Injection moulders who run small and mid-size presses need a three-axis servo take-out robot. It reaches in from above between the open mould halves, takes the moulding or sprue, carries it out beside the press and lays it on a conveyor. Time inside the mould is press time lost, so the vertical move matters most.

A specialist maker will sell it through dealers, who fit it to presses already in use and keep them running. It is a mid-priced product: wearing and electrical parts should be standard ones that a dealer can get. It works indoors, inside the press's guard fence, for three shifts.

It bolts to the top of the fixed platen and talks to the press over EUROMAP 67. The mould may close only when the robot is proven clear. Losing power or air must not drop the part or let the arm sink. A drive that fails at full speed with full load must not wreck the machine.

| Item | Target or limit |
|---|---|
| Volume | 150 a year |
| Payload with gripper | 10 kg, centred 100 mm in front of the tool face |
| Travel: sideways / along the press / vertical | at least 1,800 / 700 / 1,050 mm |
| Tool speed, same order | at least 1.4 / 1.0 / 2.6 m/s |
| Part turned | 90°, from facing along the press to facing down |
| Highest point above platen | 2,050 mm |
| Bare wrist above platen, arm raised | at least 230 mm, also while turning |
| Platen fixing | eight M16, 84 mm across, 504 and 604 mm along, on a strip 150 x 720 mm |
| Gripper fixing | four M6 on 60 x 44 mm, two 5 mm pins 60 mm apart |
| Mass | 290 kg |
| Supply | 230 V single phase, 2.3 kW; air at 0.6 MPa |

## Design

**Out over the conveyor from a narrow foot**

The foot may be only 150 mm wide, yet the tool must work far to one side and well along the press. A swinging arm would be simpler, but it sweeps one arc and can't cover 1,800 by 700 mm. I choose three straight axes: a beam to the side, a cross arm that travels on it, and a vertical arm on the cross arm.

The beam is 2,720 mm long, and its carriage goes 1,265 mm past the end of the pedestal's sides. With the cross arm's load fully out, about 0.6 kN m twists it. A closed steel box tube, 180 x 160 x 6 mm, has a torsion constant of 4 x (174 x 154)² x 6 / 656 = 26 million mm⁴. The tool then sinks by about 0.4 mm over its 1.2 m reach. An open channel of that wall would be hundreds of times softer. The same tube in aluminium would save about 55 kg, but twist by 1.3 mm. I keep steel and pay for it in mass.

The pedestal is a welded box of 8 mm sides and 4 mm webs. It widens upward from a 130 x 650 mm base to a top plate 1,160 mm long, and the beam sits on two pads there.

**A roof that rules out a single arm**

The upper guide block of the vertical axis ends 1,004 mm above the platen. A one-piece arm with 1,050 mm of travel would rise to 2,054 mm, before any overrun or loop of hoses. That is over the limit, so the arm is a telescope. A stage moves 600 mm between stops. A toothed belt runs round two pulleys on it, with one run fixed to the plate that guides the stage and the other to the lower arm, so the tool moves twice as far and twice as fast. A second motor on the stage would do the same, but adds moving mass and another power cable.

Stage and lower arm are 6063 extrusions. On the lower arm, 58 x 64 mm, the tool hangs 1,074 mm below the lower guide block. A 10 kg load accelerated at 5 m/s² bends it by 50 x 1,074³ / (3 x 69,000 x 500,000) = 0.6 mm, and the stage and guides add to that. Fully out, the cross axis needs soft ramps.

**Force for each axis**

All three motors run at 3,000 rpm through planetary gearboxes; I allow 90% efficiency.

- Sideways: 2.4 N m x 10 x 0.9 / 50.9 mm = 424 N, 1,272 N at peak, at 1.6 m/s. For about 100 kg moving, peak force gives some 12 m/s².
- Along the press: 1.27 N m x 10 x 0.9 / 38.2 mm = 299 N, 897 N at peak, at 1.2 m/s.
- Vertical: 3.2 N m x 8 x 0.9 / 38 mm = 606 N, 1,818 N at peak, at 1.49 m/s on the stage and 2.98 m/s at the tool.

Belts drive the two long horizontal axes. The stage has a module 2 rack and a 38-tooth pinion, so the motor's brake holds it through steel teeth.

Stage, arm and payload weigh about 500 N as felt at the rack. A balance cylinder of 32 mm bore with a 12 mm rod takes 0.49 MPa x 691 mm² = 339 N of it. Without air, the motor's rated force still holds the load, and so does the brake: 4.5 N m x 8 / 38 mm = 947 N.

The beam has size 25 guides; the other axes have size 20. With the cross load out, a crash lifts a beam block with about 5 kN. Each rail is therefore screwed through a welded strip into the beam's wall, with 10 mm of M6 thread.

**Turning the part, and keeping it there**

The payload pulls at the wrist pivot with 98 N x 160 mm = 15.7 N m when the tool faces along the press. An air cylinder of 40 mm bore with a 16 mm rod gives 465 N on a 45 mm lever there, or 21 N m. A small servo could stop at any angle, but only two are wanted, and it would add weight at the end of the arm.

Air alone won't hold the wrist while the lift accelerates. At 1.5 g the payload asks 39 N m; a spring-applied rod lock of 1,000 N holds 45 N m. That limits the lift to 1.5 g at the tool. Harder stops, such as a run into the end absorbers, can slip the lock. The cycle therefore lowers a loaded tool only when it faces down.

**When a drive runs away**

Switches stand 20 mm before the sideways stops. Braking from full speed takes 138 J / 1,272 N = 108 mm, so they can't do the job alone. Each linear axis ends on hydraulic absorbers sized for full speed with the motor still pushing. Sideways that is 128 J of motion, 10 J in the rotor and 29 J of push: 167 J against a rating of 210 J. The lift needs about 160 of 210 J, the cross axis about 59 of 73 J.

If the telescope's belt parts, a catch lands on a buffer in the stage. It is there to keep the arm from leaving the stage, but the arm can first fall as much as 626 mm. The payload alone then brings 98 N x 0.626 m = 61 J, and nothing shows yet that the 20 x 20 mm buffer and the catch's screws can take that. They have to be sized for arm and load together. Rack and guide blocks leave no room for wider rollers, so two 10 mm belts, each able to hold arm and load alone, must replace the 20 mm one on the same rollers and clamps. Their strength in a full-speed stop and their wear where they touch have to be tested.

**What 150 a year pays for**

The beam and pedestal are sawn and laser-cut S235, welded and then machined. Base, top plate and pads carry 3 mm of stock for this. The rail seats are milled last, because welding would pull them out of line.

Cross arm, stage and lower arm repay extrusion dies: the cross arm's section, for one, brings its belt trough and rail shoulders along the whole length. Most brackets and plates are milled from 6061. The two rounded end caps are printed in PA12, as moulds would not pay. Motors, gearboxes, guides, belts, cylinders, absorbers and drives are catalogue parts.

**Leads and permission to close**

A floor cabinet would need long motor cables and space beside the press. I hang a closed control box behind the beam. Three energy chains take leads and hoses to the carriage, the saddle and the arm. A small board under the hood gathers six switch inputs, so one bus cable goes back.

Two safety switches, one for arm up and one for outside the mould, go straight to the press interface. A stop brakes the drives first; 0.5 s later torque drops and the lift's brake closes.

**Building and servicing it**

The welded beam is pinned and bolted to the pedestal. Then come rails, sideways drive and carriage, followed by the box and the cross arm. Wrist, lower arm and stage are built on a bench and hung on the guide plate as one unit. Absorbers, telescope belt, balance cylinder and pinion follow, then hood and chains. The hood's side comes off with three screws, for the belt pulley and the board.

**Check against the brief**

- Payload: forces and wrist torque met within the 1.5 g limit; sway at full reach to be tested.
- Travel: met, 2,000 / 780 / 1,160 mm between switches, for 1,800 / 700 / 1,050 mm.
- Speed: met, 1.6 / 1.2 / 2.98 m/s, for 1.4 / 1.0 / 2.6 m/s.
- 90° turn: met, between two screw stops.
- Height: met, about 1,860 mm with the top absorber pushed in, under the limit of 2,050 mm.
- Wrist clearance: met. The tool plate's corner swings 72 mm below the pivot and leaves 258 mm, for the 230 mm asked.
- Platen and gripper fixings: met; the base is 130 x 650 mm, with eight 17.5 mm holes 84 mm across and 504 and 604 mm along. The tool plate has four M6 on 60 x 44 mm and two 5 mm pin holes 60 mm apart.
- Mass: missed. The pieces add up to about 330 kg, still to be weighed; the steel beam is the main reason. An aluminium beam would make it 330 - 55 = 275 kg, with the larger twist; that is only 15 kg under the limit, so the weighing must confirm it, and the rail screws' hold in aluminium must be checked. Or can the buyer accept 330 kg?
- Supply: to be tested. Motor ratings and the 24 V supply add up to 2,270 W before losses, though the axes seldom work at rating together. The draw over the fastest cycle has to be worked out first. Air: met, as the cylinders' forces are reckoned at 0.49 MPa.
- Loss of power or air: met by calculation for lift and wrist. Missed for a part held by vacuum: it drops when the air fails. The vacuum needs a non-return valve, a tank and, between tank and part, a release valve that keeps its position without power; the tank's size and a place for all three have to be worked out, and the holding time tested. A gripper that closes by air alone would drop the part too, so the manual allows only grippers that close by spring and open by air. A parted telescope belt is the other weak spot.
- Runaway: absorbers are used to 76 to 81%; to be tested, with ratings confirmed on ordering. A sideways crash with the cross load far out also wrenches the beam's guide blocks about the vertical, and they need the same test. So does the wrist: a lift that runs away downward can slip its lock and swing the load onto a screw stop, whose strength has to be worked out.
- Standard wearing and electrical parts: missed for the rack, the pinion, the belts' plain rollers, the flip cylinder's pin and the board under the hood. Catalogue parts must replace all five, and their fit has to be worked out. The balance cylinder's extended rod is an option in the makers' catalogues.
- EUROMAP 67, release of the mould and three-shift life: to be tested.
- Volume: the processes suit 150 a year. Price: not costed.

The model that follows doesn't yet show the second belt, the vacuum's tank and its two valves, or the catalogue parts. All three hold up its release. The beam waits for your answer on mass.

design.py (build123d, millimetres) builds the pieces and their assembly, and ends with product, the parts list, where each made piece names the folder of its shop programs. Its other words: bodies: what moves as one, the first standing still; joins: how the copies of a body hold; joints: a tree, each at 0 in the pose drawn; stops: copies that meet at the end of a range; loops: pins that close a linkage; couples: gears, screws, belts and cables; cables: drawn only; order: each copy with the way it comes from, and how far; show: about six seconds of the product at work; stands: false if it is held, hung or bolted down; mounted: what a wall, door or bench holds; carries: the load of its use; yearly: how many are made in a year; spec: the ratings, loads, sizes and flows of such a product; drives: what moves each axis; tools: tool points with their payload. Part 1 of 5:

FILE: design.py
"""Three-axis servo take-out robot for injection moulding presses, with a telescopic arm and a pneumatic flip wrist.


A name that ends in _AT is the place of a piece's origin in the robot. The wrist is its lowest point; the base stands on the press."""
import functools
import math
from dataclasses import dataclass
from itertools import accumulate, product as grid

from build123d import *


EX, EY, EZ = Vector(1, 0, 0), Vector(0, 1, 0), Vector(0, 0, 1)
ORIGIN = Vector(0, 0, 0)
BOTH = (-1, 1)
LEAD_IN = 0.5
PRESS, BEARING_PRESS, SLIP = 0.02, 0.01, 0.01  # an m6 pin adds 0.01 to its press; the bearing seats are M7, the axles g6
PRINT_PLAY = 0.3

TRAVERSE_RANGE, CROSS_RANGE, LIFT_RANGE, FLIP_RANGE = (-1830, 210), (-20, 780), (-420, 180), (0, 90)  # from stop to stop; rails and rack run on for the absorbers' strokes
X_OVERTRAVEL, Z_OVERTRAVEL, Y_OVERTRAVEL = 20, 10, 10  # from a switch to its shock absorber
ARM_UP_FROM, CLEAR_OF_MOULD_FROM = 110, -760  # the lift and the traverse from which the press may close
PAYLOAD_KG, PAYLOAD_OUT, AIR_MPA, MOTOR_RPM, EFFICIENCY = 10, 100, 0.49, 3000, 0.9

# ---- Standard sizes
PITCH = {3: 0.5, 4: 0.7, 5: 0.8, 6: 1, 8: 1.25, 12: 1.75}
ROD_THREAD, FLIP_THREAD, ROD_PITCH = 10, 12, 1.25  # of the two piston rods
CLEARANCE = {3: 3.4, 4: 4.5, 4.2: 4.5, 5: 5.5, 6: 6.6, 8: 9, 10: 11, 12: 13.5}
COUNTERBORE = {3: 6.5, 4: 8, 5: 10, 6: 11, 8: 15}
CAP_HEAD = {3: (5.5, 2.5), 4: (7, 3), 5: (8.5, 4), 6: (10, 5), 8: (13, 6), 12: (18, 10)}  # ISO 4762: across, key
SMALL_KEY = {4: 2.5, 5: 3, 6: 4}  # ISO 7380 and ISO 10642
NUT = {4: (7, 3.2), 6: (10, 5.2), 10: (16, 5), 12: (18, 6), 20: (24, 6), 25: (30, 8)}  # ISO 4032, ISO 4035 for the rods, and the absorbers' slim nuts: flats, height
TAPPING_PILOT = 3.2
BEARING_6001, BEARING_6002, BEARING_6004 = (12, 28, 8, 17.1), (15, 32, 9, 20.4), (20, 42, 12, 27)  # bore, outside, width, inner ring
RAIL_PITCH, RAIL_SHOULDER, SEAT_STOCK = 60, (3, 2.5), 0.5  # a shoulder's width and height; what an extruded seat has on it to be milled off


@dataclass(frozen=True)
class Guide:
    """A profile rail and its ball block, ISO 12090-1."""
    rail_w: float
    rail_h: float
    screw: int
    screw_seat: float
    block_l: float
    block_w: float
    height: float
    skirt: float
    holes: tuple  # along, across
    thread_depth: float


GUIDE_25 = Guide(23, 22, 6, 13, 84, 48, 36, 5.5, (35, 35), 6)  # the low block
GUIDE_20 = Guide(20, 17.5, 5, 9, 77.5, 44, 30, 4.6, (36, 32), 6)


@dataclass(frozen=True)
class Absorber:
    """A hydraulic shock absorber with a threaded body. Its plunger is drawn in one with it, so an axis ends at its tip"""
    model: str
    d: int
    stroke: float
    joules: int
    sunk: float
    proud: float
    head_d: float
    head_l: float

    @property
    def reach(self):
        return self.proud + self.stroke + self.head_l


# Each stops its axis from full speed with the motor still pushing, and ends on a stop of its own
ABSORBER_25 = Absorber("ACE SC2 650M-6", 25, 23, 210, 48, 58, 22, 11)  # traverse and lift
ABSORBER_20 = Absorber("ACE SC2 300M-6", 20, 15, 73, 65, 14, 17, 11)  # cross axis
ABSORBER_PITCH = 1.5


@dataclass(frozen=True)
class Drive:
    """A servo motor on an inline planetary gearbox; keys to DIN 6885."""
    watts: int
    torque: float
    ratio: int
    frame: float
    motor_l: float
    motor_pilot: float
    motor_shaft: float
    motor_circle: float
    motor_screw: int
    gear_d: float
    gear_l: float
    adapter_l: float
    pilot: float
    circle: float
    screw: int
    shaft: float
    collar_l: float
    shaft_l: float
    key: float
    end_screw: int
    washer: float
    plugs: tuple  # power and feedback: across, and from the motor's rear


X_DRIVE = Drive(750, 2.4, 10, 100, 277, 95, 19, 115, 8, 95, 207, 36, 68, 80, 6, 22, 14, 58, 6, 8, 30, ((0, 100), (0, 32)))
Z_DRIVE = Drive(400, 1.27, 10, 70, 140, 60, 14, 82, 5, 70, 95, 25, 52, 62, 5, 16, 10, 37, 5, 5, 20, ((-18, 18), (18, 18)))
Y_DRIVE = Drive(1000, 3.2, 8, 80, 175, 70, 19, 90, 5, 80, 110, 30, 60, 70, 6, 22, 14, 58, 6, 8, 30, ((0, 60), (0, 22)))
PILOT_L, ADAPTER_FLANGE_T, WASHER_T, HUB_OVERHANG, PLUG_H = 8, 10, 3, 1, 92
COLLAR_OVER, COLLAR_Z, COLLAR_SEAT = 24, (5, 19), 5  # the gearbox's clamping hub: over its shaft, and from the motor's face

# ---- Toothed belts, HTD 8M: depths are measured from the pitch line
# Each is cut from the roll, and its ends meet under a clamp, six teeth to an end; it is drawn endless
BELT_PITCH, BELT_BACK, BELT_LAND, TOOTH_SINK, TOOTH_D = 8, 1.5, 0.7, 1.5, 5.16
GROOVE_D, GROOVE_FLARE, GROOVE_TIP_R = 5.54, 6, 0.75  # ISO 13050 H8M
X_TEETH, SMALL_TEETH, X_BELT_W, SMALL_BELT_W = 40, 30, 30, 20
X_PITCH_R, SMALL_PITCH_R = (teeth * BELT_PITCH / math.tau for teeth in (X_TEETH, SMALL_TEETH))
CLAMP_T, CLAMP_PAD_T, CLAMP_PLAY = 7.7, 2.5, 0.5  # pad and block stand on the clamp plate with a land at each side of the belt
X_CLAMP, X_CLAMP_HOLES, BELT_BLOCK_HOLES = (96, 52), [(u, v) for u in (-36, 0, 36) for v in (-20, 20)], (36, 40)
SMALL_CLAMP, SMALL_CLAMP_HOLES = (96, 42), [(u, v) for u in (-32, 0, 32) for v in (-15, 15)]
PULLEY_RIM, PULLEY_FLANGE_T, PULLEY_FACE = 3, 1.5, 8  # the toothed face is so much wider than the belt
X_PULLEY_HUB, X_PULLEY_L, Z_PULLEY_HUB, Z_PULLEY_L = 60, 48, 50, 38
X_IDLER_D, X_IDLER_W, IDLER_D, IDLER_W, IDLER_FLANGE_T = 102, 38, 76, 26, 2
SPACER_T, SPACER_PILOT, IDLER_GAP = 2.8, 3, 32  # a spacer is pressed through its bearing, and its end centres the sleeve
AXLE_D, SHOULDER_D, SHOULDER_L = 16, 10, 40  # shoulder screws ISO 7379, 10 x 40
TENSIONER, TENSIONER_HOLES, PUSH_Z, PULL_Z = (16, 40, 28), (-13, 13), 6, 19  # its screw pushes the motor plate, or pulls the top fork

# ---- Pedestal
BASE_W, BASE_L, BASE_T = 130, 650, 25
BASE_AT = Vector(25, 500, 60)
RELIEF_Y, RELIEF_DEPTH = (-160, 100), 8
WELD_STOCK = 3  # on the base's underside, the top plate and the beam's pads; it is faced off after welding
ANCHOR_D, ANCHOR_X, ANCHOR_Y = 17.5, 42, (252, 302)  # for M16 bolts into the press's platen
SIDE_T, SIDE_H, WEB_T = 8, 478, 4
SIDE_AT = BASE_AT + Vector(0, 0, BASE_T)
SIDE_NEAR = [(-242, 0), (-200, 141), (-163, 325), (-181, SIDE_H)]  # a straight, then an arc
SIDE_FAR = [(675, SIDE_H), (675, 440), (403, 346), (240, 195), (199, 120), (189, 35), (189, 0)]  # straights round two arcs
NEAR_WEB_PATH, NEAR_WEB_R = [(-188, 0.4), (-155, 235), (-20, SIDE_H - 1.2)], 800
FAR_WEB_PATH, FAR_WEB_R = [(140, 0.3), (160, 305), (630, SIDE_H - 2.2)], 350
TOP_L, TOP_T = 1160, 15
TOP_AT = Vector(0, 785, SIDE_AT.Z + SIDE_H)
PAD_L, PAD_T, PAD_RIM = 305, 12, 45  # each pad is a frame
PAD_BOLTS, PAD_DOWEL, DOWEL_D = [(68, 25), (68, 85), (-65, 25), (-65, 85), (-65, 275)], (-65, 180), 10  # from the outer end
DOWEL_SHANK_D, DOWEL_SHANK, DOWEL_HEAD, DOWEL_PLAY, DIAMOND_LAND = 6, 9, 10, 0.02, 2.5  # DIN 6321: a round pin and a diamond pin make a pair

# ---- Beam and traverse
BEAM_W, BEAM_H, BEAM_L, BEAM_WALL, BEAM_R = 180, 160, 2720, 6, 12
BEAM_AT = Vector(0, 0, TOP_AT.Z + TOP_T + PAD_T + BEAM_H / 2)
BEAM_TOP, BEAM_BACK = BEAM_AT.Z + BEAM_H / 2, -BEAM_W / 2
HEAD_L = 200  # the beam's first 200 mm are milled apart and welded on
END_T, END_WINDOW = 10, (42, 22)
CAP_L, CAP_EDGE_R, CAP_WALL, CAP_LIP = 95, 14, 2, 16
X_RAIL_X, X_RAIL_Y, X_RAIL_L = 66, 232, 2400
STRIP_W, STRIP_H, STRIP_T = 30, 8, 4  # a flat bar under each rail; its seat and shoulder are milled once the beam is welded
CARRIAGE_X, CARRIAGE_L, CARRIAGE_T, X_BLOCK_SPAN = (-125, 167), 300, 20, 200
CARRIAGE_AT = Vector(0, 2230, BEAM_TOP + STRIP_T + GUIDE_25.height)
CARRIAGE_TOP = CARRIAGE_AT.Z + CARRIAGE_T
X_BELT_X, X_BELT_SPAN, BELT_BLOCK_T = -22, 2728, 12
X_AXLE = Vector(X_BELT_X, 80, CARRIAGE_AT.Z - BELT_BLOCK_T - BELT_BACK - X_PITCH_R)
X_CLAMP_AT = Vector(X_BELT_X, X_AXLE.Y + 269 * BELT_PITCH, CARRIAGE_AT.Z - BELT_BLOCK_T)
X_GEAR_AT = Vector(-65, X_AXLE.Y, X_AXLE.Z)
FLANGE_D, FLANGE_T, FLANGE_BOSS_D, FLANGE_BOSS_L, FLANGE_WALL = 176, 20, 120, 37, 12
FLANGE_CIRCLE, FLANGE_ANGLES = 150, (215, 242.5, 270, 297.5, 325)
NOTCH_W, NOTCH_END, NOTCH_R = FLANGE_BOSS_D + 0.4, 3, 6
FRAME_AT = Vector(X_BELT_X, BEAM_L + END_T, X_AXLE.Z)  # the idler's frame
FRAME_L, FRAME_H, FRAME_GAP, FRAME_WALL, FRAME_FOOT, FRAME_TAIL, FRAME_EAR = 150, 40, 44, 16, 18, 12, 24
AXLE_Y, AXLE_ADJUST = X_AXLE.Y + X_BELT_SPAN - FRAME_AT.Y, 6
STOP, STOP_AXIS, STOP_HOLES, STOP_SUNK = (100, 34, 38), 21, (68, 88), 11
FAR_STOP, FAR_STOP_HOLES = (40, 54, 38), (20, 40)  # beyond the rails there is room for screws beside the absorber
Z_STOP, Z_STOP_AXIS, Z_STOP_HOLES = (40, 46, 28), 15, (20, 33)
SHORT_STOP_SUNK = 6.5
STRIKER, STRIKER_HOLES, STRIKER_SUNK = (56, 28, 28), (-16, 16), 11
X_STRIKER_AT = CARRIAGE_AT + Vector(23, 116, 0)
BAR, SENSOR, SENSOR_HOLES = (16, 12, 133), (28, 16, 8), (-6, 6)
CAM, CAM_HOLES, CAM_Z, SWITCH_GAP = (60, 16, 10), (-20, 20), 724, 2  # a cam is so thick that the steel beam stays out of its switch's free zone (IEC 60947-5-2)
BAR_AT = Vector(BEAM_BACK - CAM[2] - SWITCH_GAP - SENSOR[2] - BAR[0] / 2, CARRIAGE_AT.Y - CARRIAGE_L / 2, CARRIAGE_TOP - 1)
CAM_AT = [Vector(BEAM_BACK, BAR_AT.Y - BAR[1] / 2 + end + side * (CAM[0] / 2 - X_OVERTRAVEL), CAM_Z) for side, end in zip(BOTH, TRAVERSE_RANGE)]
ZONE_CAM_L, ZONE_CAM_HOLES = TRAVERSE_RANGE[1] + ABSORBER_25.stroke - CLEAR_OF_MOULD_FROM, (-470, -235, 0, 235, 470)
ZONE_CAM_AT = Vector(BEAM_BACK, BAR_AT.Y - BAR[1] / 2 + CLEAR_OF_MOULD_FROM + ZONE_CAM_L / 2, 692)

# ---- Cross arm: its origin is the lower rear edge at the root
CROSS_L, CROSS_W, CROSS_H, CROSS_CROWN = 1330, 120, 125, 28
CROSS_AT = Vector(-260, 2180, CARRIAGE_TOP)
CROSS_TOP, CROSS_TIP = CROSS_AT.Z + CROSS_H, CROSS_AT.X + CROSS_L
CROWN_WALL, CROSS_WALL, CROSS_FLOOR, CROSS_WEB, TROUGH_Z, TROUGH_T = 5, 8, 10, 12, 62, 6
CROSS_DOWELS = [Vector(131, 2156, CARRIAGE_TOP), Vector(-20, 2105, CARRIAGE_TOP)]
CROSS_NOTCH = (96, 65)  # width, and height of its floor
TIP_SETBACK, TIP_LUG = 16, 18
CATCH_AT, CATCH_T, CATCH_R, CATCH_TONGUE = Vector(CROSS_TIP + 18, CROSS_AT.Y, 870), 8, 42, (-85, 0, 36)  # it keeps the blocks on their rail
Z_RAIL_X, Z_RAIL_L, TOP_RAIL_Y, SIDE_RAIL_Z = -70, 1140, 2108, 841
Z_BLOCKS_X = (20, 228)
SADDLE_X, SADDLE_W, SADDLE_T = (-22, 272), 126, 12
KEY_DEPTH, KEY_PLAY = 2, 0.1  # the edges of the saddle and the guide plate sit in grooves of the side plate
SADDLE_AT = Vector(0, CROSS_AT.Y + GUIDE_20.height, CROSS_TOP + GUIDE_20.height)
SADDLE_TOP = SADDLE_AT.Z + SADDLE_T
Z_BELT_Y, Z_BELT_SPAN = CROSS_AT.Y - CROSS_WALL - IDLER_GAP / 2, 1100
Z_AXLE = Vector(-195, Z_BELT_Y, SADDLE_AT.Z - CLAMP_PAD_T - BELT_BACK - SMALL_PITCH_R)
Z_CLAMP_AT = Vector(Z_AXLE.X + 27 * BELT_PITCH, Z_BELT_Y, SADDLE_AT.Z - CLAMP_PAD_T)
Z_IDLER_AT = Z_AXLE + EX * Z_BELT_SPAN
MOTOR_PLATE_X, MOTOR_PLATE_Z, MOTOR_PLATE_T, TENSION_SLOT = (-63, 70), (-100, 180), 10, 6
Z_GEAR_AT = Vector(Z_AXLE.X, CROSS_AT.Y + MOTOR_PLATE_T, Z_AXLE.Z)
Z_STRIKER_AT = Vector(88, SADDLE_AT.Y, 894)
Z_TENSIONER_AT = Vector(Z_GEAR_AT.X + MOTOR_PLATE_X[1] + TENSIONER[0], CROSS_AT.Y, 870)
SWITCH_SPACER = GUIDE_20.height - CAM[2] - SWITCH_GAP - SENSOR[2]
Z_SWITCH_AT = Vector(40, SADDLE_AT.Y - SWITCH_SPACER, 927)
Z_CAM_AT = [Vector(Z_SWITCH_AT.X + end + side * (CAM[0] / 2 - Z_OVERTRAVEL), CROSS_AT.Y, Z_SWITCH_AT.Z) for side, end in zip(BOTH, CROSS_RANGE)]
HOOD_R, HOOD_FLAT, HOOD_W, HOOD_T = 287, 33, 102, 2
HOOD_AT = Vector(-145, Z_GEAR_AT.Y + HOOD_T - HOOD_W, 889)  # the centre of its arc
HOOD_NOTCH, HOOD_FACE_Z, HOOD_FACE_W, HOOD_GEAR_NOTCH = (-117, 48), (106, 236), 36, (-90, -10, 74)
HOOD_POSTS, HOOD_POST_L = [(-262, 22), (-190, 197), (18, 225)], HOOD_W - 2 * HOOD_T  # the hood's side comes off on them
WINDOW_R, TRIM_T, TRIM_LIP = 15, 1.5, 5
HOOD_WINDOW = (-162, 142, 80)  # for the cables: centre and size
BOARD, BOARD_HOLES, BOARD_SPACER = (110, 80, 1.6), (100, 70), 10
BOARD_LEFT, BOARD_TOP = (-2, -22), (-10, 12, -32, 29)  # its terminals along two edges
BOARD_AT = Vector(Z_AXLE.X + 3, CROSS_AT.Y - BOARD_SPACER, 1035)

# ---- Z carriage and lift
SIDE_PLATE_T, SIDE_PLATE_AT = 15, Vector(0, SADDLE_AT.Y, SADDLE_TOP)
SIDE_PLATE = [(-22, -160), (204, -160), (204, -227), (305, -227), (305, -160), (440, -160), (440, -42), (305, -42), (305, 78), (165, 78), (165, 0), (-22, 0)]
GREASE_AT, GREASE_HOLES, GREASE_PORTS = Vector(290, SADDLE_AT.Y, 750), (12, 36), (-40, -22)
STAGE_W, STAGE_D, STAGE_L, STAGE_FIN, STAGE_WALL, STAGE_SKIN = 88, 84, 960, 118, 8, 4
STAGE_AT = Vector(266, 2290, 610)  # its front left corner, at the foot
GUIDE_PLATE_T = 20
GUIDE_PLATE_AT = Vector(STAGE_AT.X - GUIDE_20.height - GUIDE_PLATE_T, SADDLE_AT.Y + SIDE_PLATE_T, 720)
GUIDE_PLATE = [(-KEY_DEPTH, 30), (30, 0), (60, 0), (104, 60), (104, 194), (162, 194), (162, 66), (235, 66), (275, 106), (275, 236), (235, 273), (104, 273), (104, 335), (-KEY_DEPTH, 335)]  # its neck goes through the doubling belt
PLATE_R, GEAR_CLEAR_D = 6, 46
STAGE_RAIL_Y, STAGE_RAIL_Z, STAGE_RAIL_L, STAGE_BLOCKS_Z = STAGE_AT.Y + 13, 620, 940, (865, 1025)
DATUM_D, DATUM_L, DATUM_SUNK = 6, 20, 12  # a pin that each stage block is pushed against; with the shoulders of rail and rack it sets the mesh
DATUMS = [Vector(GUIDE_PLATE_AT.X + GUIDE_PLATE_T, STAGE_RAIL_Y - (GUIDE_20.block_w + DATUM_D) / 2, z) for z in STAGE_BLOCKS_Z]
MODULE, PINION_TEETH, PRESSURE_ANGLE, BACKLASH, PINION_W, PINION_HUB = 2, 38, 20, 0.1, 20, 40
PINION_R, PINION_L = MODULE * PINION_TEETH / 2, Y_DRIVE.shaft_l - Y_DRIVE.collar_l + HUB_OVERHANG
RACK_W, RACK_GAPS, RACK_PITCH, RACK_HOLE_Y, RACK_HOLES = 20, 111, math.pi * MODULE, -11, [20 + 131 * k for k in range(6)]
RACK_SUNK = 5  # the screws' heads lie flush with the side that the lift's switches run along
RACK_L, PINION_Z = RACK_GAPS * RACK_PITCH, 865
RACK_AT = Vector(STAGE_AT.X, STAGE_AT.Y + 122, PINION_Z - 36.5 * RACK_PITCH)  # on its pitch line
Y_GEAR_AT = Vector(GUIDE_PLATE_AT.X, RACK_AT.Y + PINION_R, PINION_Z)
PINION_FROM = STAGE_AT.X - RACK_W - 1 - Y_GEAR_AT.X - Y_DRIVE.collar_l
Y_SWITCH_AT = [Vector(GUIDE_PLATE_AT.X + GUIDE_PLATE_T, RACK_AT.Y - 10, z)  # each sees the rack's side until the lift overtravels
               for z in (RACK_AT.Z + RACK_L + LIFT_RANGE[0] + Y_OVERTRAVEL, RACK_AT.Z + LIFT_RANGE[1] - Y_OVERTRAVEL)]
HOLDER_AT, HOLDER_L, HOLDER_HOLES = Vector(283, STAGE_AT.Y - 19, 970), 100, [(y, z) for y in (-31, -11) for z in (-35, 25)]  # of the lift's two absorbers
HOLDER = [(-47, -41), (17, -41), (17, 17), (-17, 17), (-17, -1), (-47, -1)]
LIFT_STRIKER, LIFT_STRIKER_HOLES, LIFT_STRIKER_X = (38, 28, 32), (-8, 8), 285  # one at each end of the stage
ARM_W, ARM_D, ARM_L, ARM_FRONT, ARM_LEFT, ARM_SKIN = 58, 64, 1170, 5, 6, 4
ARM_AT = Vector(317, STAGE_AT.Y + STAGE_WALL + GUIDE_20.height + ARM_D / 2, 180)  # its middle, at the foot
ARM_RAIL_X, ARM_BLOCKS_Z = 320, (1120, 1270)  # the rail lies inside the stage, the blocks are on the arm
ARM_WINDOW_H = 230  # its top 80 let the cylinder's eye and hoses out
# Should the doubling belt part, a catch on the arm lands on a buffer in the stage's foot
ARM_CATCH_AT, ARM_CATCH_L = Vector(ARM_RAIL_X, ARM_AT.Y - ARM_D / 2, sum(ARM_BLOCKS_Z) / 2), 52
ARM_CATCH = [(-44, 0), (-44, -26), (-23, -26), (-23, -10), (24, -10), (24, 0)]
BUFFER_D, BUFFER_L, BUFFER_STUD, ARM_DROP = 20, 20, 9, LIFT_RANGE[0] - ABSORBER_25.stroke - 3
BUFFER_AT = Vector(286, STAGE_AT.Y + STAGE_WALL + 15, ARM_CATCH_AT.Z - ARM_CATCH_L / 2 + ARM_DROP - BUFFER_L)
BUFFER_BLOCK = (20, 27, 93)
# The arm-up switch looks at a cam on the lower arm itself
ARM_CAM_T = 4
ARM_SWITCH_AT = Vector(322, ARM_AT.Y + ARM_D / 2 + ARM_CAM_T + SWITCH_GAP + SENSOR[2], 975)
SWITCH_ARM, SWITCH_ARM_HOLES = [(-86, 16), (-16, 16), (-16, 0), (16, 0), (16, 32), (-30, 32), (-60, 46), (-86, 46)], (23, 39)
ARM_CAM_L, ARM_CAM_HOLES = 2 * (LIFT_RANGE[1] + ABSORBER_25.stroke - ARM_UP_FROM), (-70, 70)
ARM_CAM_AT = Vector(ARM_SWITCH_AT.X, ARM_AT.Y + ARM_D / 2, ARM_SWITCH_AT.Z - 2 * ARM_UP_FROM - ARM_CAM_L / 2)
LOOP_SPAN = 804  # the doubling belt
LOOP_AT = Vector(ARM_AT.X - ARM_W / 2 - CLAMP_PAD_T - BELT_BACK - SMALL_PITCH_R, ARM_AT.Y, 673)
LOOP_AXLES = [LOOP_AT, LOOP_AT + EZ * LOOP_SPAN]
ANCHOR_AT = LOOP_AT + Vector(-SMALL_PITCH_R - BELT_BACK, 0, 35 * BELT_PITCH)
ARM_CLAMP_AT = LOOP_AT + Vector(SMALL_PITCH_R + BELT_BACK, 0, 66 * BELT_PITCH)
FORK_DEPTH, FORK_NOSE, FORK_THROAT, FORK_BRIDGE, FORK_CHEEKS, FORK_HOLES, FORK_SLOT = 38, 16, 42, 21, (12, 8), (-13, 13), 4
PULLEY_WINDOW, ACCESS_D, TENSION_GAP = 78, 13, 10
LOOP_TENSIONER_AT = Vector(STAGE_AT.X, LOOP_AT.Y, LOOP_AXLES[1].Z + FORK_THROAT + FORK_BRIDGE + TENSION_GAP + TENSIONER[0] / 2)
BALANCE_BORE, BALANCE_W, BALANCE_STROKE, BALANCE_HOLES, BALANCE_SPIGOT, ROD_D = 32, 45, 650, 32.5, 30, 12
BALANCE_CAP, BALANCE_PISTON = 26, 42
BALANCE_L = BALANCE_STROKE + BALANCE_PISTON + 2 * BALANCE_CAP
BALANCE_AT = Vector(324, 2257, 877)
RELIEF_AT, RELIEF_W, RELIEF_HOLES = BALANCE_AT + Vector(71, 0, BALANCE_CAP / 2), 50, (-33, 33)  # the cylinder's own regulator, at its port
MOUNT_X, MOUNT_Y, MOUNT_T = (-23, 23), (-32, 23), 20
FOOT_AT, FOOT_W, FOOT_H, FOOT_NOSE, FOOT_HOLES = Vector(BALANCE_AT.X, BALANCE_AT.Y, 640), 48, 30, 13, (-15, 15)
# The rod finds its own place in the foot's clearance hole; its two nuts are tightened with the stage at the top
ROD_NUTS_AT, ROD_THREAD_Z = [FOOT_AT, FOOT_AT - EZ * (FOOT_H + NUT[ROD_THREAD][1])], (-FOOT_H - 8, 6)  # the thread's ends, from the foot's top

# ---- Wrist: sizes from the pivot
BLOCK_W, BLOCK_FACE = 37, 50
PIVOT_AT = Vector(338, ARM_AT.Y, BLOCK_FACE)
WRIST_H, WRIST_GAP, WRIST_WEB, WRIST_R, PLUG_L, PLUG_END, PLUG_PLAY = ARM_AT.Z - PIVOT_AT.Z, 38, -34, 25, 40, -20, 0.4
WRIST_BACK, WRIST_GROOVE, WRIST_GROOVE_DEPTH = ARM_AT.X - ARM_W / 2 - PIVOT_AT.X, (WRIST_H - 24, WRIST_H - 17), 2
WRIST_OUTLINE = [(WRIST_BACK, WRIST_H), (WRIST_BACK, 12), (-34, -WRIST_R), (WRIST_R, -WRIST_R), (WRIST_R, 38), (0, 60), (0, WRIST_H)]
STOP_ARM, BEARING_LIP_D, WRIST_THROAT = 27, 27, 55
PORT_D, PORT_PITCH, WRIST_PORTS, WRIST_SOCKET = 10, 1, [(-10, 78), (10, 78)], (0, 100)  # vacuum, air and a switch's socket for the gripper
CRANK, CRANK_PIN_D, EYE_PIN_D, SLOT_W, SLOT_FLOOR = 39, 12, 10, 18.5, 19
ROD_END_D, ROD_END_W, ROD_END_L, ROD_END_SHANK, ROD_END_COLLAR = 32, 16, 50, 17.5, 22  # ISO 12240-4, size 12
TOOL_SIZE, TOOL_T, TOOL_HOLES, TOOL_DROP, TOOL_NOTCH = (80, 72), 10, (60, 44), 4, (18, 10)
TOOL_AT = PIVOT_AT + Vector(BLOCK_FACE, 0, -TOOL_DROP)
TOOL_SCREW_HOLES, TOOL_PIN_D, TOOL_PIN_L, GRIPPER_PIN_D = (24, 26), 4, 12, 5  # two pins hold the plate on the block, two reamed holes the gripper on the plate
TOOL_PINS = [TOOL_AT + EZ * side * TOOL_SCREW_HOLES[1] / 2 for side in BOTH]
BLOCK_OUTLINE = [(-18, -18), (14, -18), (26, -28), (BLOCK_FACE, -28), (BLOCK_FACE, BLOCK_FACE), (28, BLOCK_FACE), (-18, 8)]
SHAFT_HEAD, SHAFT_FLAT, FLAT_L, PIN_HEAD, HEAD_T = 19, 1, 12, 15, 2
CLIP_12, CLIP_8 = (12, 23, 1.3), (8, 16, 1)  # DIN 6799: groove, outside, thickness
SHAFT_PLAY, PIN_PLAY = 0.2, 0.5  # under each clip: the fork is milled, the arm extruded
EYE_AT, FLIP_BORE, FLIP_STROKE, FLIP_ROD_D, FLIP_TUBE_D, FLIP_CAP_D = Vector(326, ARM_AT.Y, 382), 40, 80, 16, 44, 47
FLIP_EYE, FLIP_CAP, FLIP_PISTON, LOCK_L, LOCK_N = 18, 24, 40, 45, 1000  # a spring clamps the rod, and air frees it only for the swing
FLIP_BARREL = (FLIP_EYE, FLIP_EYE + FLIP_STROKE + FLIP_PISTON + 2 * FLIP_CAP)
FLIP_PORTS = [(35, FLIP_BARREL[0] + FLIP_CAP / 2), (0, FLIP_BARREL[1] - FLIP_CAP / 2), (-40, FLIP_BARREL[1] + LOCK_L / 2)]  # turn and place: head, rod side, lock
ELBOW_R, ELBOW_L, REED_TURN, REEDS, REED_L = 29, 14, 62, (52, 128), 24
CRANK_AT = PIVOT_AT + Vector(CRANK, 0, CRANK)
ROD_REACH = (CRANK_AT - EYE_AT).length
ROD_NECK = ROD_REACH - ROD_END_L - 9
CRANK_DOWN_AT = PIVOT_AT + Vector(CRANK, 0, -CRANK)
ROD_STROKE = (CRANK_DOWN_AT - EYE_AT).length - ROD_REACH

# ---- Energy chains
CHAIN_H, CHAIN_SIDE, CHAIN_BAR, CHAIN_FOOT, CHAIN_PIN, CHAIN_GIVE = 35, 8, 4, 6, 12, 5
CHAIN_SEAT = CHAIN_H / 2 + CHAIN_FOOT


@dataclass
class Chain:
    """Links from the fixed end: a straight run, the bend, a straight run back. The first `rising` links lean outward by `lean`."""
    name: str
    pitch: float
    width: float
    bend_links: int
    runs: tuple
    frame: Plane
    bodies: tuple
    rising: int = 0
    lean: float = 0

    def turns(self, rolled=0):
        """The angle at each pin, after the bend has rolled on by so many links."""
        start = self.runs[0] + rolled
        turns = [180 / self.bend_links * (start <= k < start + self.bend_links) for k in range(sum(self.runs) + self.bend_links - 1)]
        turns[0] -= self.lean
        turns[self.rising] += self.lean
        return turns

    @functools.cached_property
    def places(self):
        """The fixed end, each link, and the moving end."""
        places, pin = [self.frame.location * Pos(-self.pitch, 0, 0)], ORIGIN
        for angle in [*accumulate(self.turns()), 180]:
            places.append(self.frame.location * Pos(pin) * Rot(0, -angle, 0))
            pin += EX.rotate(Axis.Y, -angle) * self.pitch
        return places

    @property
    def foot_holes(self):
        return [Vector(self.pitch / 2, side * (self.width / 2 - CHAIN_SIDE - 6), -CHAIN_SEAT) for side in BOTH]


def loop_height(pitch, bend_links):
    return pitch / math.tan(math.pi / 2 / bend_links)


X_CHAIN_TOP, Z_CHAIN_TOP = 745, HOOD_AT.Z + HOOD_R - HOOD_T - CHAIN_SEAT
X_CHAIN = Chain("X", 56, 74, 5, (4, 20), Plane((-178, 1414, X_CHAIN_TOP - loop_height(56, 5)), -EY, EZ), ("frame", "carriage"))
Z_CHAIN = Chain("Z", 44, 54, 7, (17, 12), Plane((-102, 2159, Z_CHAIN_TOP), EX, -EZ), ("carriage", "saddle"), 14,
                math.degrees(math.asin((SADDLE_TOP + CHAIN_SEAT + loop_height(44, 7) - Z_CHAIN_TOP) / (14 * 44))))
Y_CHAIN = Chain("Y", 44, 42, 7, (14, 6), Plane((ARM_AT.X + ARM_W / 2 - ARM_SKIN - CHAIN_SEAT - loop_height(44, 7), 2362, 1005), EZ, EX), ("saddle", "arm"))
CHAINS = (X_CHAIN, Z_CHAIN, Y_CHAIN)

# ---- Folded pieces: a path is the middle of the sheet
TRAY_W, TRAY_L, TRAY_T, TRAY_LEGS = 134, 1240, 2.5, (92, 55)
TRAY_AT = Vector(BEAM_BACK, 250, X_CHAIN.frame.origin.Z - CHAIN_SEAT - TRAY_T)
TRAY_PATH = [(-TRAY_T / 2, TRAY_LEGS[0]), (-TRAY_T / 2, TRAY_T / 2), (TRAY_T / 2 - TRAY_W, TRAY_T / 2), (TRAY_T / 2 - TRAY_W, TRAY_LEGS[1])]
BRACKET_T, BRACKET_R = 5, 8
SHELF_AT, SHELF_L, SHELF_W, SHELF_DROP = Vector(BEAM_BACK - TRAY_W, 690, 734), 235, 70, 172
SHELF_PATH = [(-BRACKET_T / 2, -SHELF_DROP), (-BRACKET_T / 2, -BRACKET_T / 2), (-SHELF_W, -BRACKET_T / 2)]
DRIVER_AT, DRIVER_L, DRIVER_W, DRIVER_H = Vector(CARRIAGE_X[0], 2310, X_CHAIN_TOP + CHAIN_SEAT), 66, 92, 40
DRIVER_PATH = [(-BRACKET_T / 2, DRIVER_H), (-BRACKET_T / 2, BRACKET_T / 2), (-DRIVER_W, BRACKET_T / 2)]
UPRIGHT_AT = Vector(Y_CHAIN.frame.origin.X - CHAIN_SEAT - BRACKET_T, 2331, 965)
UPRIGHT_H, UPRIGHT_WEB, UPRIGHT_LIP, UPRIGHT_TAB, UPRIGHT_GUSSET = 360, 56, 30, 46, (25, 90, 150)
UPRIGHT_REACH = GUIDE_PLATE_AT.X - UPRIGHT_AT.X
UPRIGHT_PATH = [(BRACKET_T / 2, UPRIGHT_WEB), (BRACKET_T / 2, BRACKET_T / 2), (UPRIGHT_REACH - BRACKET_T / 2, BRACKET_T / 2), (UPRIGHT_REACH - BRACKET_T / 2, -UPRIGHT_TAB)]
HOOD_BAND_PATH, HOOD_BAND_R = [(HOOD_T / 2 - HOOD_R, 0), (HOOD_T / 2 - HOOD_R, HOOD_R - HOOD_T / 2), (HOOD_FLAT, HOOD_R - HOOD_T / 2)], HOOD_R - HOOD_T - 3

# ---- Control box: its origin is the near lower corner of its front
BOX_AT = Vector(BEAM_BACK, 1080, 338)
BOX_L, BOX_H, BOX_D, BOX_R, BOX_T, PANEL_T = 825, 172, 260, 35, 1.5, 4
HANGER_Y, STEP_Y, TALL_H = 420, 520, 330  # behind the beam it steps up over the drives
BOX_WALL_PATH = [(BOX_T / 2, BOX_H - BOX_T), (BOX_T / 2, BOX_T / 2), (BOX_L - BOX_T / 2, BOX_T / 2), (BOX_L - BOX_T / 2, TALL_H - BOX_T)]
BOX_WALL_R = (BOX_T, BOX_R - BOX_T)
ROOF_PATH = [(0, BOX_H - BOX_T / 2), (STEP_Y + BOX_T / 2, BOX_H - BOX_T / 2), (STEP_Y + BOX_T / 2, TALL_H - BOX_T / 2), (BOX_L, TALL_H - BOX_T / 2)]
ENTRY_AT, ENTRY, ENTRY_WINDOW, ENTRY_HOLES = BOX_AT + Vector(-128, STEP_Y, 228), (232, 48, 10), (204, 22), (218, 34)  # the cables leave through a sealed plate in the step
ENTRY_CABLES, ENTRY_PITCH = (7, 9, 8, 7, 9, 7, 6, 5, 5, 6, 5, 4), 17
POST_D, POSTS = 12, [(16, 18), (16, 154), (425, 18), (425, 154), (806, 24), (806, 312), (538, 312)]
GLAND_D, GLAND_PITCH, GLANDS = 20, 1.5, [(150, 115), (150, 70), (186, 70), (186, 115)]
LID_AT = BOX_AT - EX * (PANEL_T + BOX_D)
BUTTON_D, BUTTON_AT, ISOLATOR_AT = 22, LID_AT + Vector(-BOX_T, 400, 60), LID_AT + Vector(-BOX_T, 100, 50)
ISOLATOR_W, ISOLATOR_D, ISOLATOR_L, ISOLATOR_HOLES, ISOLATOR_T = 64, 43, 55, 48, 5
UNIT_TAB, TAB_T, LOW_Z, DRIVES_Z = 13, 4.5, BOX_H / 2, 125
UNITS = {"Line filter": (128, 40, 70, [(56, LOW_Z)]), "Contactor": (128, 45, 90, [(102, LOW_Z)]), "Safety relay": (128, 45, 110, [(235, LOW_Z)]),  # height, width, depth, places
         "Power supply": (128, 55, 120, [(295, LOW_Z)]), "Press interface": (128, 70, 100, [(370, LOW_Z)]), "Controller": (128, 50, 130, [(475, LOW_Z)]),
         "Servo drive": (170, 80, 180, [(y, DRIVES_Z) for y in (755, 665, 575)]), "Braking resistor": (128, 24, 60, [(670, 295)])}
EARTHS_AT, LID_EARTH_AT, LUG_T, LUG_L = [BOX_AT + Vector(-PANEL_T, y, z) for y, z in ((180, 25), (800, 250))], LID_AT + Vector(0, 800, 250), 1, 22
FAN_W, FAN_T, FAN_HOLES, FAN_AT = 92, 25, 82.5, BOX_AT + Vector(-PANEL_T - BOX_D / 2, BOX_T, BOX_H / 2)
FILTER_W, FILTER_T, FILTER_EAR, AIRWAY_D, OUTLET_AT = 110, 12, 3, 88, LID_AT + Vector(-BOX_T, 660, 255)
REGULATOR_AT, REGULATOR_HOLES = BOX_AT + Vector(0, 315, 55), (-72, 72)
FOOT_T = 15  # of the valve bank and the ejector
VALVES_AT, VALVE_HOLES = SHELF_AT + Vector(-38, 76, 0), (-58, 58)
EJECTOR_AT, EJECTOR_HOLES = SHELF_AT + Vector(-30, 188, 0), (-32, 32)
INLET_AT, INLET_HOLES = Vector(-66, 660, TOP_AT.Z), (-68, 68)
INLET_PORTS = (42, 14, -14, -42)  # mains, the press, the pendant, air


def facing(at, z_dir, x_dir=None):
    return Plane(origin=at, x_dir=x_dir, z_dir=z_dir).location


def point(place, local):
    return (place * Pos(local)).position


def heading(place, local):
    return point(place, local) - place.position


def ring(circle, angles=(45, 135, 225, 315), z=0):
    return [Vector(circle / 2, 0, z).rotate(Axis.Z, angle) for angle in angles]


def corners(along, across, z=0):
    return [Vector(a * along / 2, b * across / 2, z) for a, b in grid(BOTH, BOTH)]


def rail_holes(length):
    count = round(length / RAIL_PITCH + 0.2)
    return [length / 2 + (k - (count - 1) / 2) * RAIL_PITCH for k in range(count)]


# ---- Places of the pieces that are turned to fit
PADS = [Pos(0, TOP_AT.Y - TOP_L / 2, TOP_AT.Z + TOP_T), Pos(0, TOP_AT.Y + TOP_L / 2, TOP_AT.Z + TOP_T + PAD_T) * Rot(180, 0, 0)]
PAD_DOWELS = [Vector(PAD_DOWEL[0], TOP_AT.Y + side * (TOP_L / 2 - PAD_DOWEL[1]), TOP_AT.Z) for side in BOTH]
ROUND_PINS, DIAMOND_PINS = ([facing(pad + EZ * TOP_T, EZ, EX), facing(cross, EZ, EZ.cross(CROSS_DOWELS[1] - CROSS_DOWELS[0]))] for pad, cross in zip(PAD_DOWELS, CROSS_DOWELS))
STRIPS = [facing((side * X_RAIL_X, X_RAIL_Y + X_RAIL_L / 2, BEAM_TOP), EZ, EY * side) for side in BOTH]
X_RAILS = [facing((side * X_RAIL_X, X_RAIL_Y, BEAM_TOP + STRIP_T), EZ, EY) for side in BOTH]
X_BLOCKS = [facing((a * X_RAIL_X, CARRIAGE_AT.Y + b * X_BLOCK_SPAN / 2, BEAM_TOP + STRIP_T), EZ, EY) for a, b in grid(BOTH, BOTH)]
Z_RAILS = [facing((Z_RAIL_X, TOP_RAIL_Y, CROSS_TOP), EZ, EX), facing((Z_RAIL_X, CROSS_AT.Y, SIDE_RAIL_Z), EY, EX)]
TOP_BLOCKS, SIDE_BLOCKS = ([rail * Pos(x - Z_RAIL_X, 0, 0) for x in Z_BLOCKS_X] for rail in Z_RAILS)
STAGE_RAIL, ARM_RAIL = facing((STAGE_AT.X, STAGE_RAIL_Y, STAGE_RAIL_Z), -EX, EZ), facing((ARM_RAIL_X, STAGE_AT.Y + STAGE_WALL, STAGE_RAIL_Z), EY, EZ)
STAGE_BLOCKS, ARM_BLOCKS = ([rail * Pos(z - STAGE_RAIL_Z, 0, 0) for z in zs] for rail, zs in ((STAGE_RAIL, STAGE_BLOCKS_Z), (ARM_RAIL, ARM_BLOCKS_Z)))
X_GEAR, Z_GEAR, Y_GEAR = facing(X_GEAR_AT, EX, EZ), facing(Z_GEAR_AT, -EY, EZ), facing(Y_GEAR_AT, EX, -EY)
X_MOTOR, Z_MOTOR, Y_MOTOR = (gear * Pos(0, 0, -drive.gear_l - drive.adapter_l) for gear, drive in ((X_GEAR, X_DRIVE), (Z_GEAR, Z_DRIVE), (Y_GEAR, Y_DRIVE)))
X_IDLER = facing(X_AXLE + EY * X_BELT_SPAN, EX, EY)
IDLERS = [facing(at, axis, EX) for at, axis in zip((Z_IDLER_AT, *LOOP_AXLES), (EY, EY, -EY))]
FORKS = [Pos(LOOP_AXLES[0]), Pos(LOOP_AXLES[1]) * Rot(180, 0, 0)]
X_CLAMP_PLACE, Z_CLAMP_PLACE = facing(X_CLAMP_AT, -EZ, EY), facing(Z_CLAMP_AT, -EZ, EX)
ANCHOR_PLACE, ARM_CLAMP_PLACE = facing(ANCHOR_AT, EX, EZ), facing(ARM_CLAMP_AT, -EX, EZ)
CLAMP_TOP = BELT_BACK + BELT_LAND + CLAMP_T  # from the belt's back
X_STOPS = [facing((X_STRIKER_AT.X, X_STRIKER_AT.Y + end + side * (STRIKER[0] / 2 + ABSORBER_25.reach), BEAM_TOP), EZ, EY * side) for side, end in zip(BOTH, TRAVERSE_RANGE)]
Z_STOPS = [facing((Z_STRIKER_AT.X + end + side * (STRIKER[0] / 2 + ABSORBER_20.reach), CROSS_AT.Y, Z_STRIKER_AT.Z), EY, EX * side) for side, end in zip(BOTH, CROSS_RANGE)]
X_ABSORBERS, Z_ABSORBERS = ([stop * facing(EZ * axis, -EX, EZ) for stop in stops] for stops, axis in ((X_STOPS, STOP_AXIS), (Z_STOPS, Z_STOP_AXIS)))
LIFT_ABSORBERS = [facing(HOLDER_AT - EZ * side * HOLDER_L / 2, EZ * -side, EX) for side in BOTH]
LIFT_STRIKERS = [facing((LIFT_STRIKER_X, STAGE_AT.Y, HOLDER_AT.Z - end - side * (HOLDER_L / 2 + ABSORBER_25.reach + LIFT_STRIKER[0] / 2)), -EY, EZ) for side, end in zip(BOTH, LIFT_RANGE)]
STRIKERS = [facing(X_STRIKER_AT, -EZ, EY), facing(Z_STRIKER_AT, -EY, EX)]
X_SENSOR, ZONE_SENSOR = (facing((BAR_AT.X + BAR[0] / 2, BAR_AT.Y - BAR[1] / 2, z), EX, EZ) for z in (CAM_Z, ZONE_CAM_AT.Z))
Z_SENSOR, Y_SENSORS, ARM_SENSOR = facing(Z_SWITCH_AT, -EY, EX), [facing(at, EX, EZ) for at in Y_SWITCH_AT], facing(ARM_SWITCH_AT, -EY, EX)
X_CAMS, Z_CAMS = [facing(at, -EX, EY) for at in CAM_AT], [facing(at, EY, EX) for at in Z_CAM_AT]
ZONE_CAM, ARM_CAM = facing(ZONE_CAM_AT, -EX, EY), facing(ARM_CAM_AT, EY, EZ)
TENSIONERS = [facing(Z_TENSIONER_AT, EY, EX), facing(LOOP_TENSIONER_AT, -EX, EZ)]
HOOD_POST_PLACES = [facing(HOOD_AT + Vector(x, HOOD_T, z), EY) for x, z in HOOD_POSTS]
FAN_PLACE, ENTRY_PLACE, ISOLATOR_PLACE = facing(FAN_AT, EY, EX), facing(ENTRY_AT, -EY, -EX), facing(ISOLATOR_AT, -EX, EZ)
FILTERS = [facing(FAN_AT - EY * BOX_T, -EY, EZ), facing(OUTLET_AT, -EX, EZ)]
BOARD_PLACE = facing(BOARD_AT, -EY, EX)
BARREL = facing(EYE_AT, CRANK_AT - EYE_AT, EY.cross(EYE_AT - CRANK_AT))
UNIT_PLACES = {name: [facing(BOX_AT + Vector(-PANEL_T, y, z), -EX, EY if name == "Braking resistor" else EZ) for y, z in unit[3]] for name, unit in UNITS.items()}
POST_PLACES = [facing(BOX_AT + Vector(-PANEL_T, y, z), -EX) for y, z in POSTS]
WRIST_STOPS = [facing(PIVOT_AT + Vector(WRIST_R, -(ARM_D + WRIST_GAP) / 4, STOP_ARM), EX, EZ), facing(PIVOT_AT + Vector(-STOP_ARM, -(ARM_D + WRIST_GAP) / 4, -WRIST_R), -EZ, EX)]
FITTINGS = [facing(PIVOT_AT + Vector(x, y, z), EX * way, EZ * way) for y, z in WRIST_PORTS for x, way in ((WRIST_WEB, 1), (WRIST_BACK, -1))]
SOCKET_PLACE = facing(PIVOT_AT + Vector(WRIST_BACK, *WRIST_SOCKET), -EX, EZ)

# ---- Screws: all are set with medium thread locker
ALL_SCREWS = []

@dataclass
class Screws:
    """Screws of one size. points: under their heads; axis: the way they go in; grip: how far to the thread; sunk: depth of the counterbore."""
    kind: str
    d: float
    length: float
    body: str
    axis: Vector
    points: list
    grip: float
    sunk: float = 0

    def __post_init__(self):
        self.piece = f"{self.kind} screw {'ST' if self.kind == 'Tapping' else 'M'}{self.d}x{self.length}"
        first = sum(len(other.points) for other in ALL_SCREWS if other.piece == self.piece)
        self.names = [f"{self.piece}-{first + k + 1}" for k in range(len(self.points))]
        ALL_SCREWS.append(self)

    @property
    def entries(self):
        return [p + self.axis * self.grip for p in self.points]


def screws_in(places, holes, kind, d, length, body, grip, sunk=0, way=-1):
    """The same screws in each of several parallel copies, along the copies' z."""
    return Screws(kind, d, length, body, heading(places[0], EZ * way), [point(place, hole) for place in places for hole in holes], grip, sunk)


def rail_screws(places, guide, length, body, engaged=7):
    return screws_in(places, [(u, 0, guide.screw_seat) for u in rail_holes(length)], "Cap", guide.screw, guide.screw_seat + engaged, body, guide.screw_seat)


def short_stop_screws(places, size, holes, length, body):
    grip = size[2] - SHORT_STOP_SUNK
    return screws_in(places, [p + EX * size[0] / 2 for p in corners(*holes, grip)], "Cap", 6, length, body, grip, SHORT_STOP_SUNK)


def striker_screws(place, body):
    return screws_in([place], [(u, 0, STRIKER[2] - STRIKER_SUNK) for u in STRIKER_HOLES], "Cap", 8, 25, body, STRIKER[2] - STRIKER_SUNK, STRIKER_SUNK)


def lift_striker_screws(place, length, wall=0):
    """Into a thread under the striker, or through a wall into one behind it."""
    return screws_in([place], [(u, 0, LIFT_STRIKER[2]) for u in LIFT_STRIKER_HOLES], "Cap", 8, length, "stage", LIFT_STRIKER[2] + wall)


def cam_screws(places, holes, body, length=16, t=CAM[2]):
    return screws_in(places, [(u, 0, t) for u in holes], "Countersunk", 4, length, body, t)


def sensor_screws(places, body, length=10, spacer=0):
    return screws_in(places, [(u, 0, 4) for u in SENSOR_HOLES], "Cap", 3, length, body, 4 + spacer)


def block_screws(places, guide, length, body, plate, sunk):
    return screws_in(places, corners(*guide.holes, guide.height + plate - sunk), "Cap", guide.screw, length, body, plate - sunk, sunk)


def motor_screws(place, drive, body):
    return screws_in([place], ring(drive.motor_circle, z=ADAPTER_FLANGE_T), "Cap", drive.motor_screw, 20, body, ADAPTER_FLANGE_T, drive.adapter_l - ADAPTER_FLANGE_T)


def collar_screw_at(drive):
    return Vector(drive.shaft / 2 + 3.5, -COLLAR_SEAT, sum(COLLAR_Z) / 2)


def collar_screw(place, drive, body):
    return Screws("Cap", 4, 16, body, heading(place, EY), [point(place, collar_screw_at(drive))], COLLAR_SEAT + 0.5)


def end_screw(place, drive, length, body):
    return screws_in([place], [(0, 0, drive.shaft_l + HUB_OVERHANG + WASHER_T)], "Cap", drive.end_screw, length, body, HUB_OVERHANG + WASHER_T)


def foot_screws(chain, end, kind, d, length, grip, sunk=0):
    return screws_in([chain.places[end]], [hole - EZ * grip for hole in chain.foot_holes], kind, d, length, chain.bodies[end], grip, sunk, way=1)


BEAM_BOLTS = Screws("Cap", 12, 30, "frame", EZ, [Vector(x, TOP_AT.Y + side * (TOP_L / 2 - y), TOP_AT.Z) for side in BOTH for x, y in PAD_BOLTS], TOP_T)
X_RAIL_SCREWS = rail_screws(X_RAILS, GUIDE_25, X_RAIL_L, "frame", 12)
X_GEAR_SCREWS = screws_in([X_GEAR], ring(X_DRIVE.circle, z=FLANGE_WALL), "Cap", 6, 25, "frame", FLANGE_WALL)
FLANGE_SCREWS = Screws("Cap", 6, 20, "frame", EX, [Vector(BEAM_BACK - FLANGE_T + 6, X_AXLE.Y + p.X, X_AXLE.Z + p.Y) for p in ring(FLANGE_CIRCLE, FLANGE_ANGLES)], FLANGE_T - 6, 6)
BOSS_SCREW = Screws("Cap", 8, 16, "frame", -EZ, [X_GEAR_AT + Vector(-10, 0, X_DRIVE.gear_d / 2 + 16)], 16 - (FLANGE_BOSS_D - X_DRIVE.gear_d) / 2)  # it steadies the gearbox
X_MOTOR_SCREWS, X_END_SCREW = motor_screws(X_MOTOR, X_DRIVE, "frame"), end_screw(X_GEAR, X_DRIVE, 20, "X pulley")
FRAME_SCREWS = Screws("Cap", 6, 30, "frame", -EY, [FRAME_AT + Vector(p.X, FRAME_FOOT, p.Y - 2) for p in corners(FRAME_GAP + 2 * FRAME_WALL + FRAME_EAR + 2, 20)], FRAME_FOOT)
TENSION_SCREWS = Screws("Cap", 6, 80, "frame", -EY, [FRAME_AT + Vector(side * (FRAME_GAP + FRAME_WALL) / 2, FRAME_L, 0) for side in BOTH], FRAME_L - AXLE_Y - AXLE_D / 2)
CAP_SCREWS = [Screws("Tapping", 4.2, 16, "frame", EX * -side, [Vector(side * BEAM_W / 2, CAP_LIP / 2, z)], BEAM_WALL) for side, z in zip(BOTH, (625, BEAM_AT.Z))]
X_STOP_SCREWS = screws_in(X_STOPS[:1], [(u, 0, STOP[2] - STOP_SUNK) for u in STOP_HOLES], "Cap", 8, 35, "frame", STOP[2] - STOP_SUNK, STOP_SUNK)
FAR_STOP_SCREWS = short_stop_screws(X_STOPS[1:], FAR_STOP, FAR_STOP_HOLES, 40, "frame")
X_CAM_SCREWS, ZONE_CAM_SCREWS, Z_CAM_SCREWS = cam_screws(X_CAMS, CAM_HOLES, "frame"), cam_screws([ZONE_CAM], ZONE_CAM_HOLES, "frame"), cam_screws(Z_CAMS, CAM_HOLES, "carriage")
TRAY_SCREWS = Screws("Button", 6, 10, "frame", EX, [Vector(BEAM_BACK - TRAY_T, y, 622) for y in (320, 600, 980, 1220, 1450)], TRAY_T)
SHELF_SCREWS = Screws("Button", 5, 8, "frame", -EX, [SHELF_AT + Vector(TRAY_T, y, 22 - SHELF_DROP) for y in (25, SHELF_L / 2, SHELF_L - 25)], TRAY_T)
VALVE_SCREWS = screws_in([Pos(VALVES_AT)], [(0, y, FOOT_T) for y in VALVE_HOLES], "Cap", 5, 20, "frame", FOOT_T)
EJECTOR_SCREWS = screws_in([Pos(EJECTOR_AT)], [(0, y, FOOT_T) for y in EJECTOR_HOLES], "Cap", 5, 20, "frame", FOOT_T)
INLET_SCREWS = screws_in([Pos(INLET_AT)], [(0, y, -4) for y in INLET_HOLES], "Cap", 5, 12, "frame", 4, way=1)
HANGER_SCREWS = Screws("Button", 6, 10, "frame", EX, [BOX_AT + Vector(-PANEL_T, y, z) for y in (450, 570, 770) for z in (274, TALL_H - 14)], PANEL_T)
UNIT_SCREWS = Screws("Cap", 4, 8, "frame", EX, [point(place, (side * (UNITS[name][0] + UNIT_TAB) / 2, 0, TAB_T)) for name, places in UNIT_PLACES.items() for place in places for side in BOTH], TAB_T)
POST_SCREWS = screws_in(POST_PLACES, [(0, 0, -PANEL_T)], "Countersunk", 5, 12, "frame", PANEL_T, way=1)
LID_SCREWS = screws_in(POST_PLACES, [(0, 0, BOX_D + BOX_T)], "Button", 5, 10, "frame", BOX_T)
EARTH_SCREWS = Screws("Cap", 4, 5, "frame", EX, [at - EX * LUG_T for at in EARTHS_AT], LUG_T)
LID_EARTH_SCREW = Screws("Button", 4, 6, "frame", EX, [LID_EARTH_AT - EX * BOX_T], BOX_T + LUG_T)
FAN_SCREWS, OUTLET_SCREWS = (screws_in([place], corners(FAN_HOLES, FAN_HOLES, FILTER_EAR), "Button", 4, length, "frame", FILTER_EAR + BOX_T + behind) for place, length, behind in zip(FILTERS, (35, 10), (FAN_T, 0)))
ENTRY_SCREWS = screws_in([ENTRY_PLACE], corners(*ENTRY_HOLES, ENTRY[2]), "Button", 4, 16, "frame", ENTRY[2] + BOX_T)
ISOLATOR_SCREWS = screws_in([ISOLATOR_PLACE], corners(ISOLATOR_HOLES, ISOLATOR_HOLES, ISOLATOR_T), "Button", 4, 12, "frame", ISOLATOR_T + BOX_T)
REGULATOR_SCREWS = Screws("Cap", 4, 8, "frame", -EX, [REGULATOR_AT + Vector(TAB_T, y, 0) for y in REGULATOR_HOLES], TAB_T)

CARRIAGE_SCREWS = block_screws(X_BLOCKS, GUIDE_25, 16, "carriage", CARRIAGE_T, 9.5)
X_CLAMP_SCREWS = screws_in([X_CLAMP_PLACE], [(u, v, 5.5 - BELT_BLOCK_T) for u, v in X_CLAMP_HOLES], "Cap", 5, 16, "carriage", BELT_BLOCK_T - 5.5 + BELT_BACK + BELT_LAND, 5.5, way=1)
BELT_BLOCK_SCREWS = screws_in([X_CLAMP_PLACE], corners(*BELT_BLOCK_HOLES, 7 - BELT_BLOCK_T - CARRIAGE_T), "Cap", 6, 25, "carriage", CARRIAGE_T - 7, 7, way=1)
X_STRIKER_SCREWS, Z_STRIKER_SCREWS = striker_screws(STRIKERS[0], "carriage"), striker_screws(STRIKERS[1], "saddle")
LIFT_STRIKER_SCREWS, BUFFER_BLOCK_SCREWS = lift_striker_screws(LIFT_STRIKERS[0], 40), lift_striker_screws(LIFT_STRIKERS[1], 55, STAGE_WALL)
BAR_SCREWS = Screws("Cap", 4, 20, "carriage", EY, [BAR_AT + Vector(0, -BAR[1], -z) for z in (4.5, 13.5)], BAR[1])
DRIVER_SCREWS = Screws("Cap", 5, 12, "carriage", EX, [Vector(CARRIAGE_X[0] - BRACKET_T, DRIVER_AT.Y + y, CARRIAGE_TOP - CARRIAGE_T / 2) for y in (12, DRIVER_L - 12)], BRACKET_T)
X_SENSOR_SCREWS, Z_SENSOR_SCREWS = sensor_screws([X_SENSOR, ZONE_SENSOR], "carriage"), sensor_screws([Z_SENSOR], "saddle", 20, SWITCH_SPACER)
Y_SENSOR_SCREWS, ARM_SENSOR_SCREWS = sensor_screws(Y_SENSORS, "saddle"), sensor_screws([ARM_SENSOR], "saddle")
Z_TENSIONER_SCREWS, LOOP_TENSIONER_SCREWS = (screws_in([place], [(0, v, TENSIONER[2] - 10) for v in TENSIONER_HOLES], "Cap", 6, 25, body, TENSIONER[2] - 10, 10) for place, body in zip(TENSIONERS, ("carriage", "stage")))
PUSH_SCREW = Screws("Cap", 6, 30, "carriage", -EX, [point(TENSIONERS[0], (TENSIONER[0] / 2 + TENSION_SLOT, 0, PUSH_Z))], TENSION_SLOT)
PULL_SCREW = Screws("Cap", 6, 40, "stage", -EZ, [point(TENSIONERS[1], (TENSIONER[0] / 2, 0, PULL_Z))], TENSIONER[0] + TENSION_GAP)
CROSS_SCREWS = Screws("Cap", 8, 30, "carriage", EZ, [Vector(x, y, CARRIAGE_AT.Z) for x in (-110, 112, 150) for y in (2105, 2156)], CARRIAGE_T)
TOP_RAIL_SCREWS, SIDE_RAIL_SCREWS = (rail_screws([rail], GUIDE_20, Z_RAIL_L, "carriage") for rail in Z_RAILS)
Z_STOP_SCREWS = short_stop_screws(Z_STOPS, Z_STOP, Z_STOP_HOLES, 30, "carriage")
CATCH_SCREWS = Screws("Button", 6, 16, "carriage", -EY, [CATCH_AT + Vector(x, CATCH_T, 18) for x in (-72, -48)], CATCH_T)
TIP_SCREWS = Screws("Tapping", 4.2, 19, "carriage", EZ, [Vector(CROSS_TIP - TIP_LUG / 2, y, CROSS_AT.Z) for y in (2101, 2118)], CROSS_FLOOR)
Z_GEAR_SCREWS = screws_in([Z_GEAR], ring(Z_DRIVE.circle, z=MOTOR_PLATE_T), "Cap", 5, 20, "carriage", MOTOR_PLATE_T)
MOTOR_PLATE_SCREWS = Screws("Cap", 6, 20, "carriage", -EY, [Vector(Z_GEAR_AT.X + x, Z_GEAR_AT.Y, z) for x in (-46, 50) for z in (832, 856)], MOTOR_PLATE_T)
Z_MOTOR_SCREWS, Z_END_SCREW = motor_screws(Z_MOTOR, Z_DRIVE, "carriage"), end_screw(Z_GEAR, Z_DRIVE, 16, "Z pulley")
BOARD_SCREWS = screws_in([BOARD_PLACE], corners(*BOARD_HOLES, BOARD[2]), "Cap", 3, 20, "carriage", BOARD[2] + BOARD_SPACER)
HOOD_SCREWS = Screws("Button", 5, 10, "carriage", -EY, [Z_GEAR_AT + Vector(x, HOOD_T, z) for x in (-50, 57) for z in (58, 168)], HOOD_T)
HOOD_POST_SCREWS = screws_in(HOOD_POST_PLACES, [(0, 0, HOOD_POST_L + HOOD_T)], "Button", 5, 10, "carriage", HOOD_T)

SADDLE_SCREWS = block_screws(TOP_BLOCKS, GUIDE_20, 12, "saddle", SADDLE_T, 5.5)
SIDE_BLOCK_SCREWS = block_screws(SIDE_BLOCKS, GUIDE_20, 12, "saddle", SIDE_PLATE_T, 8.5)
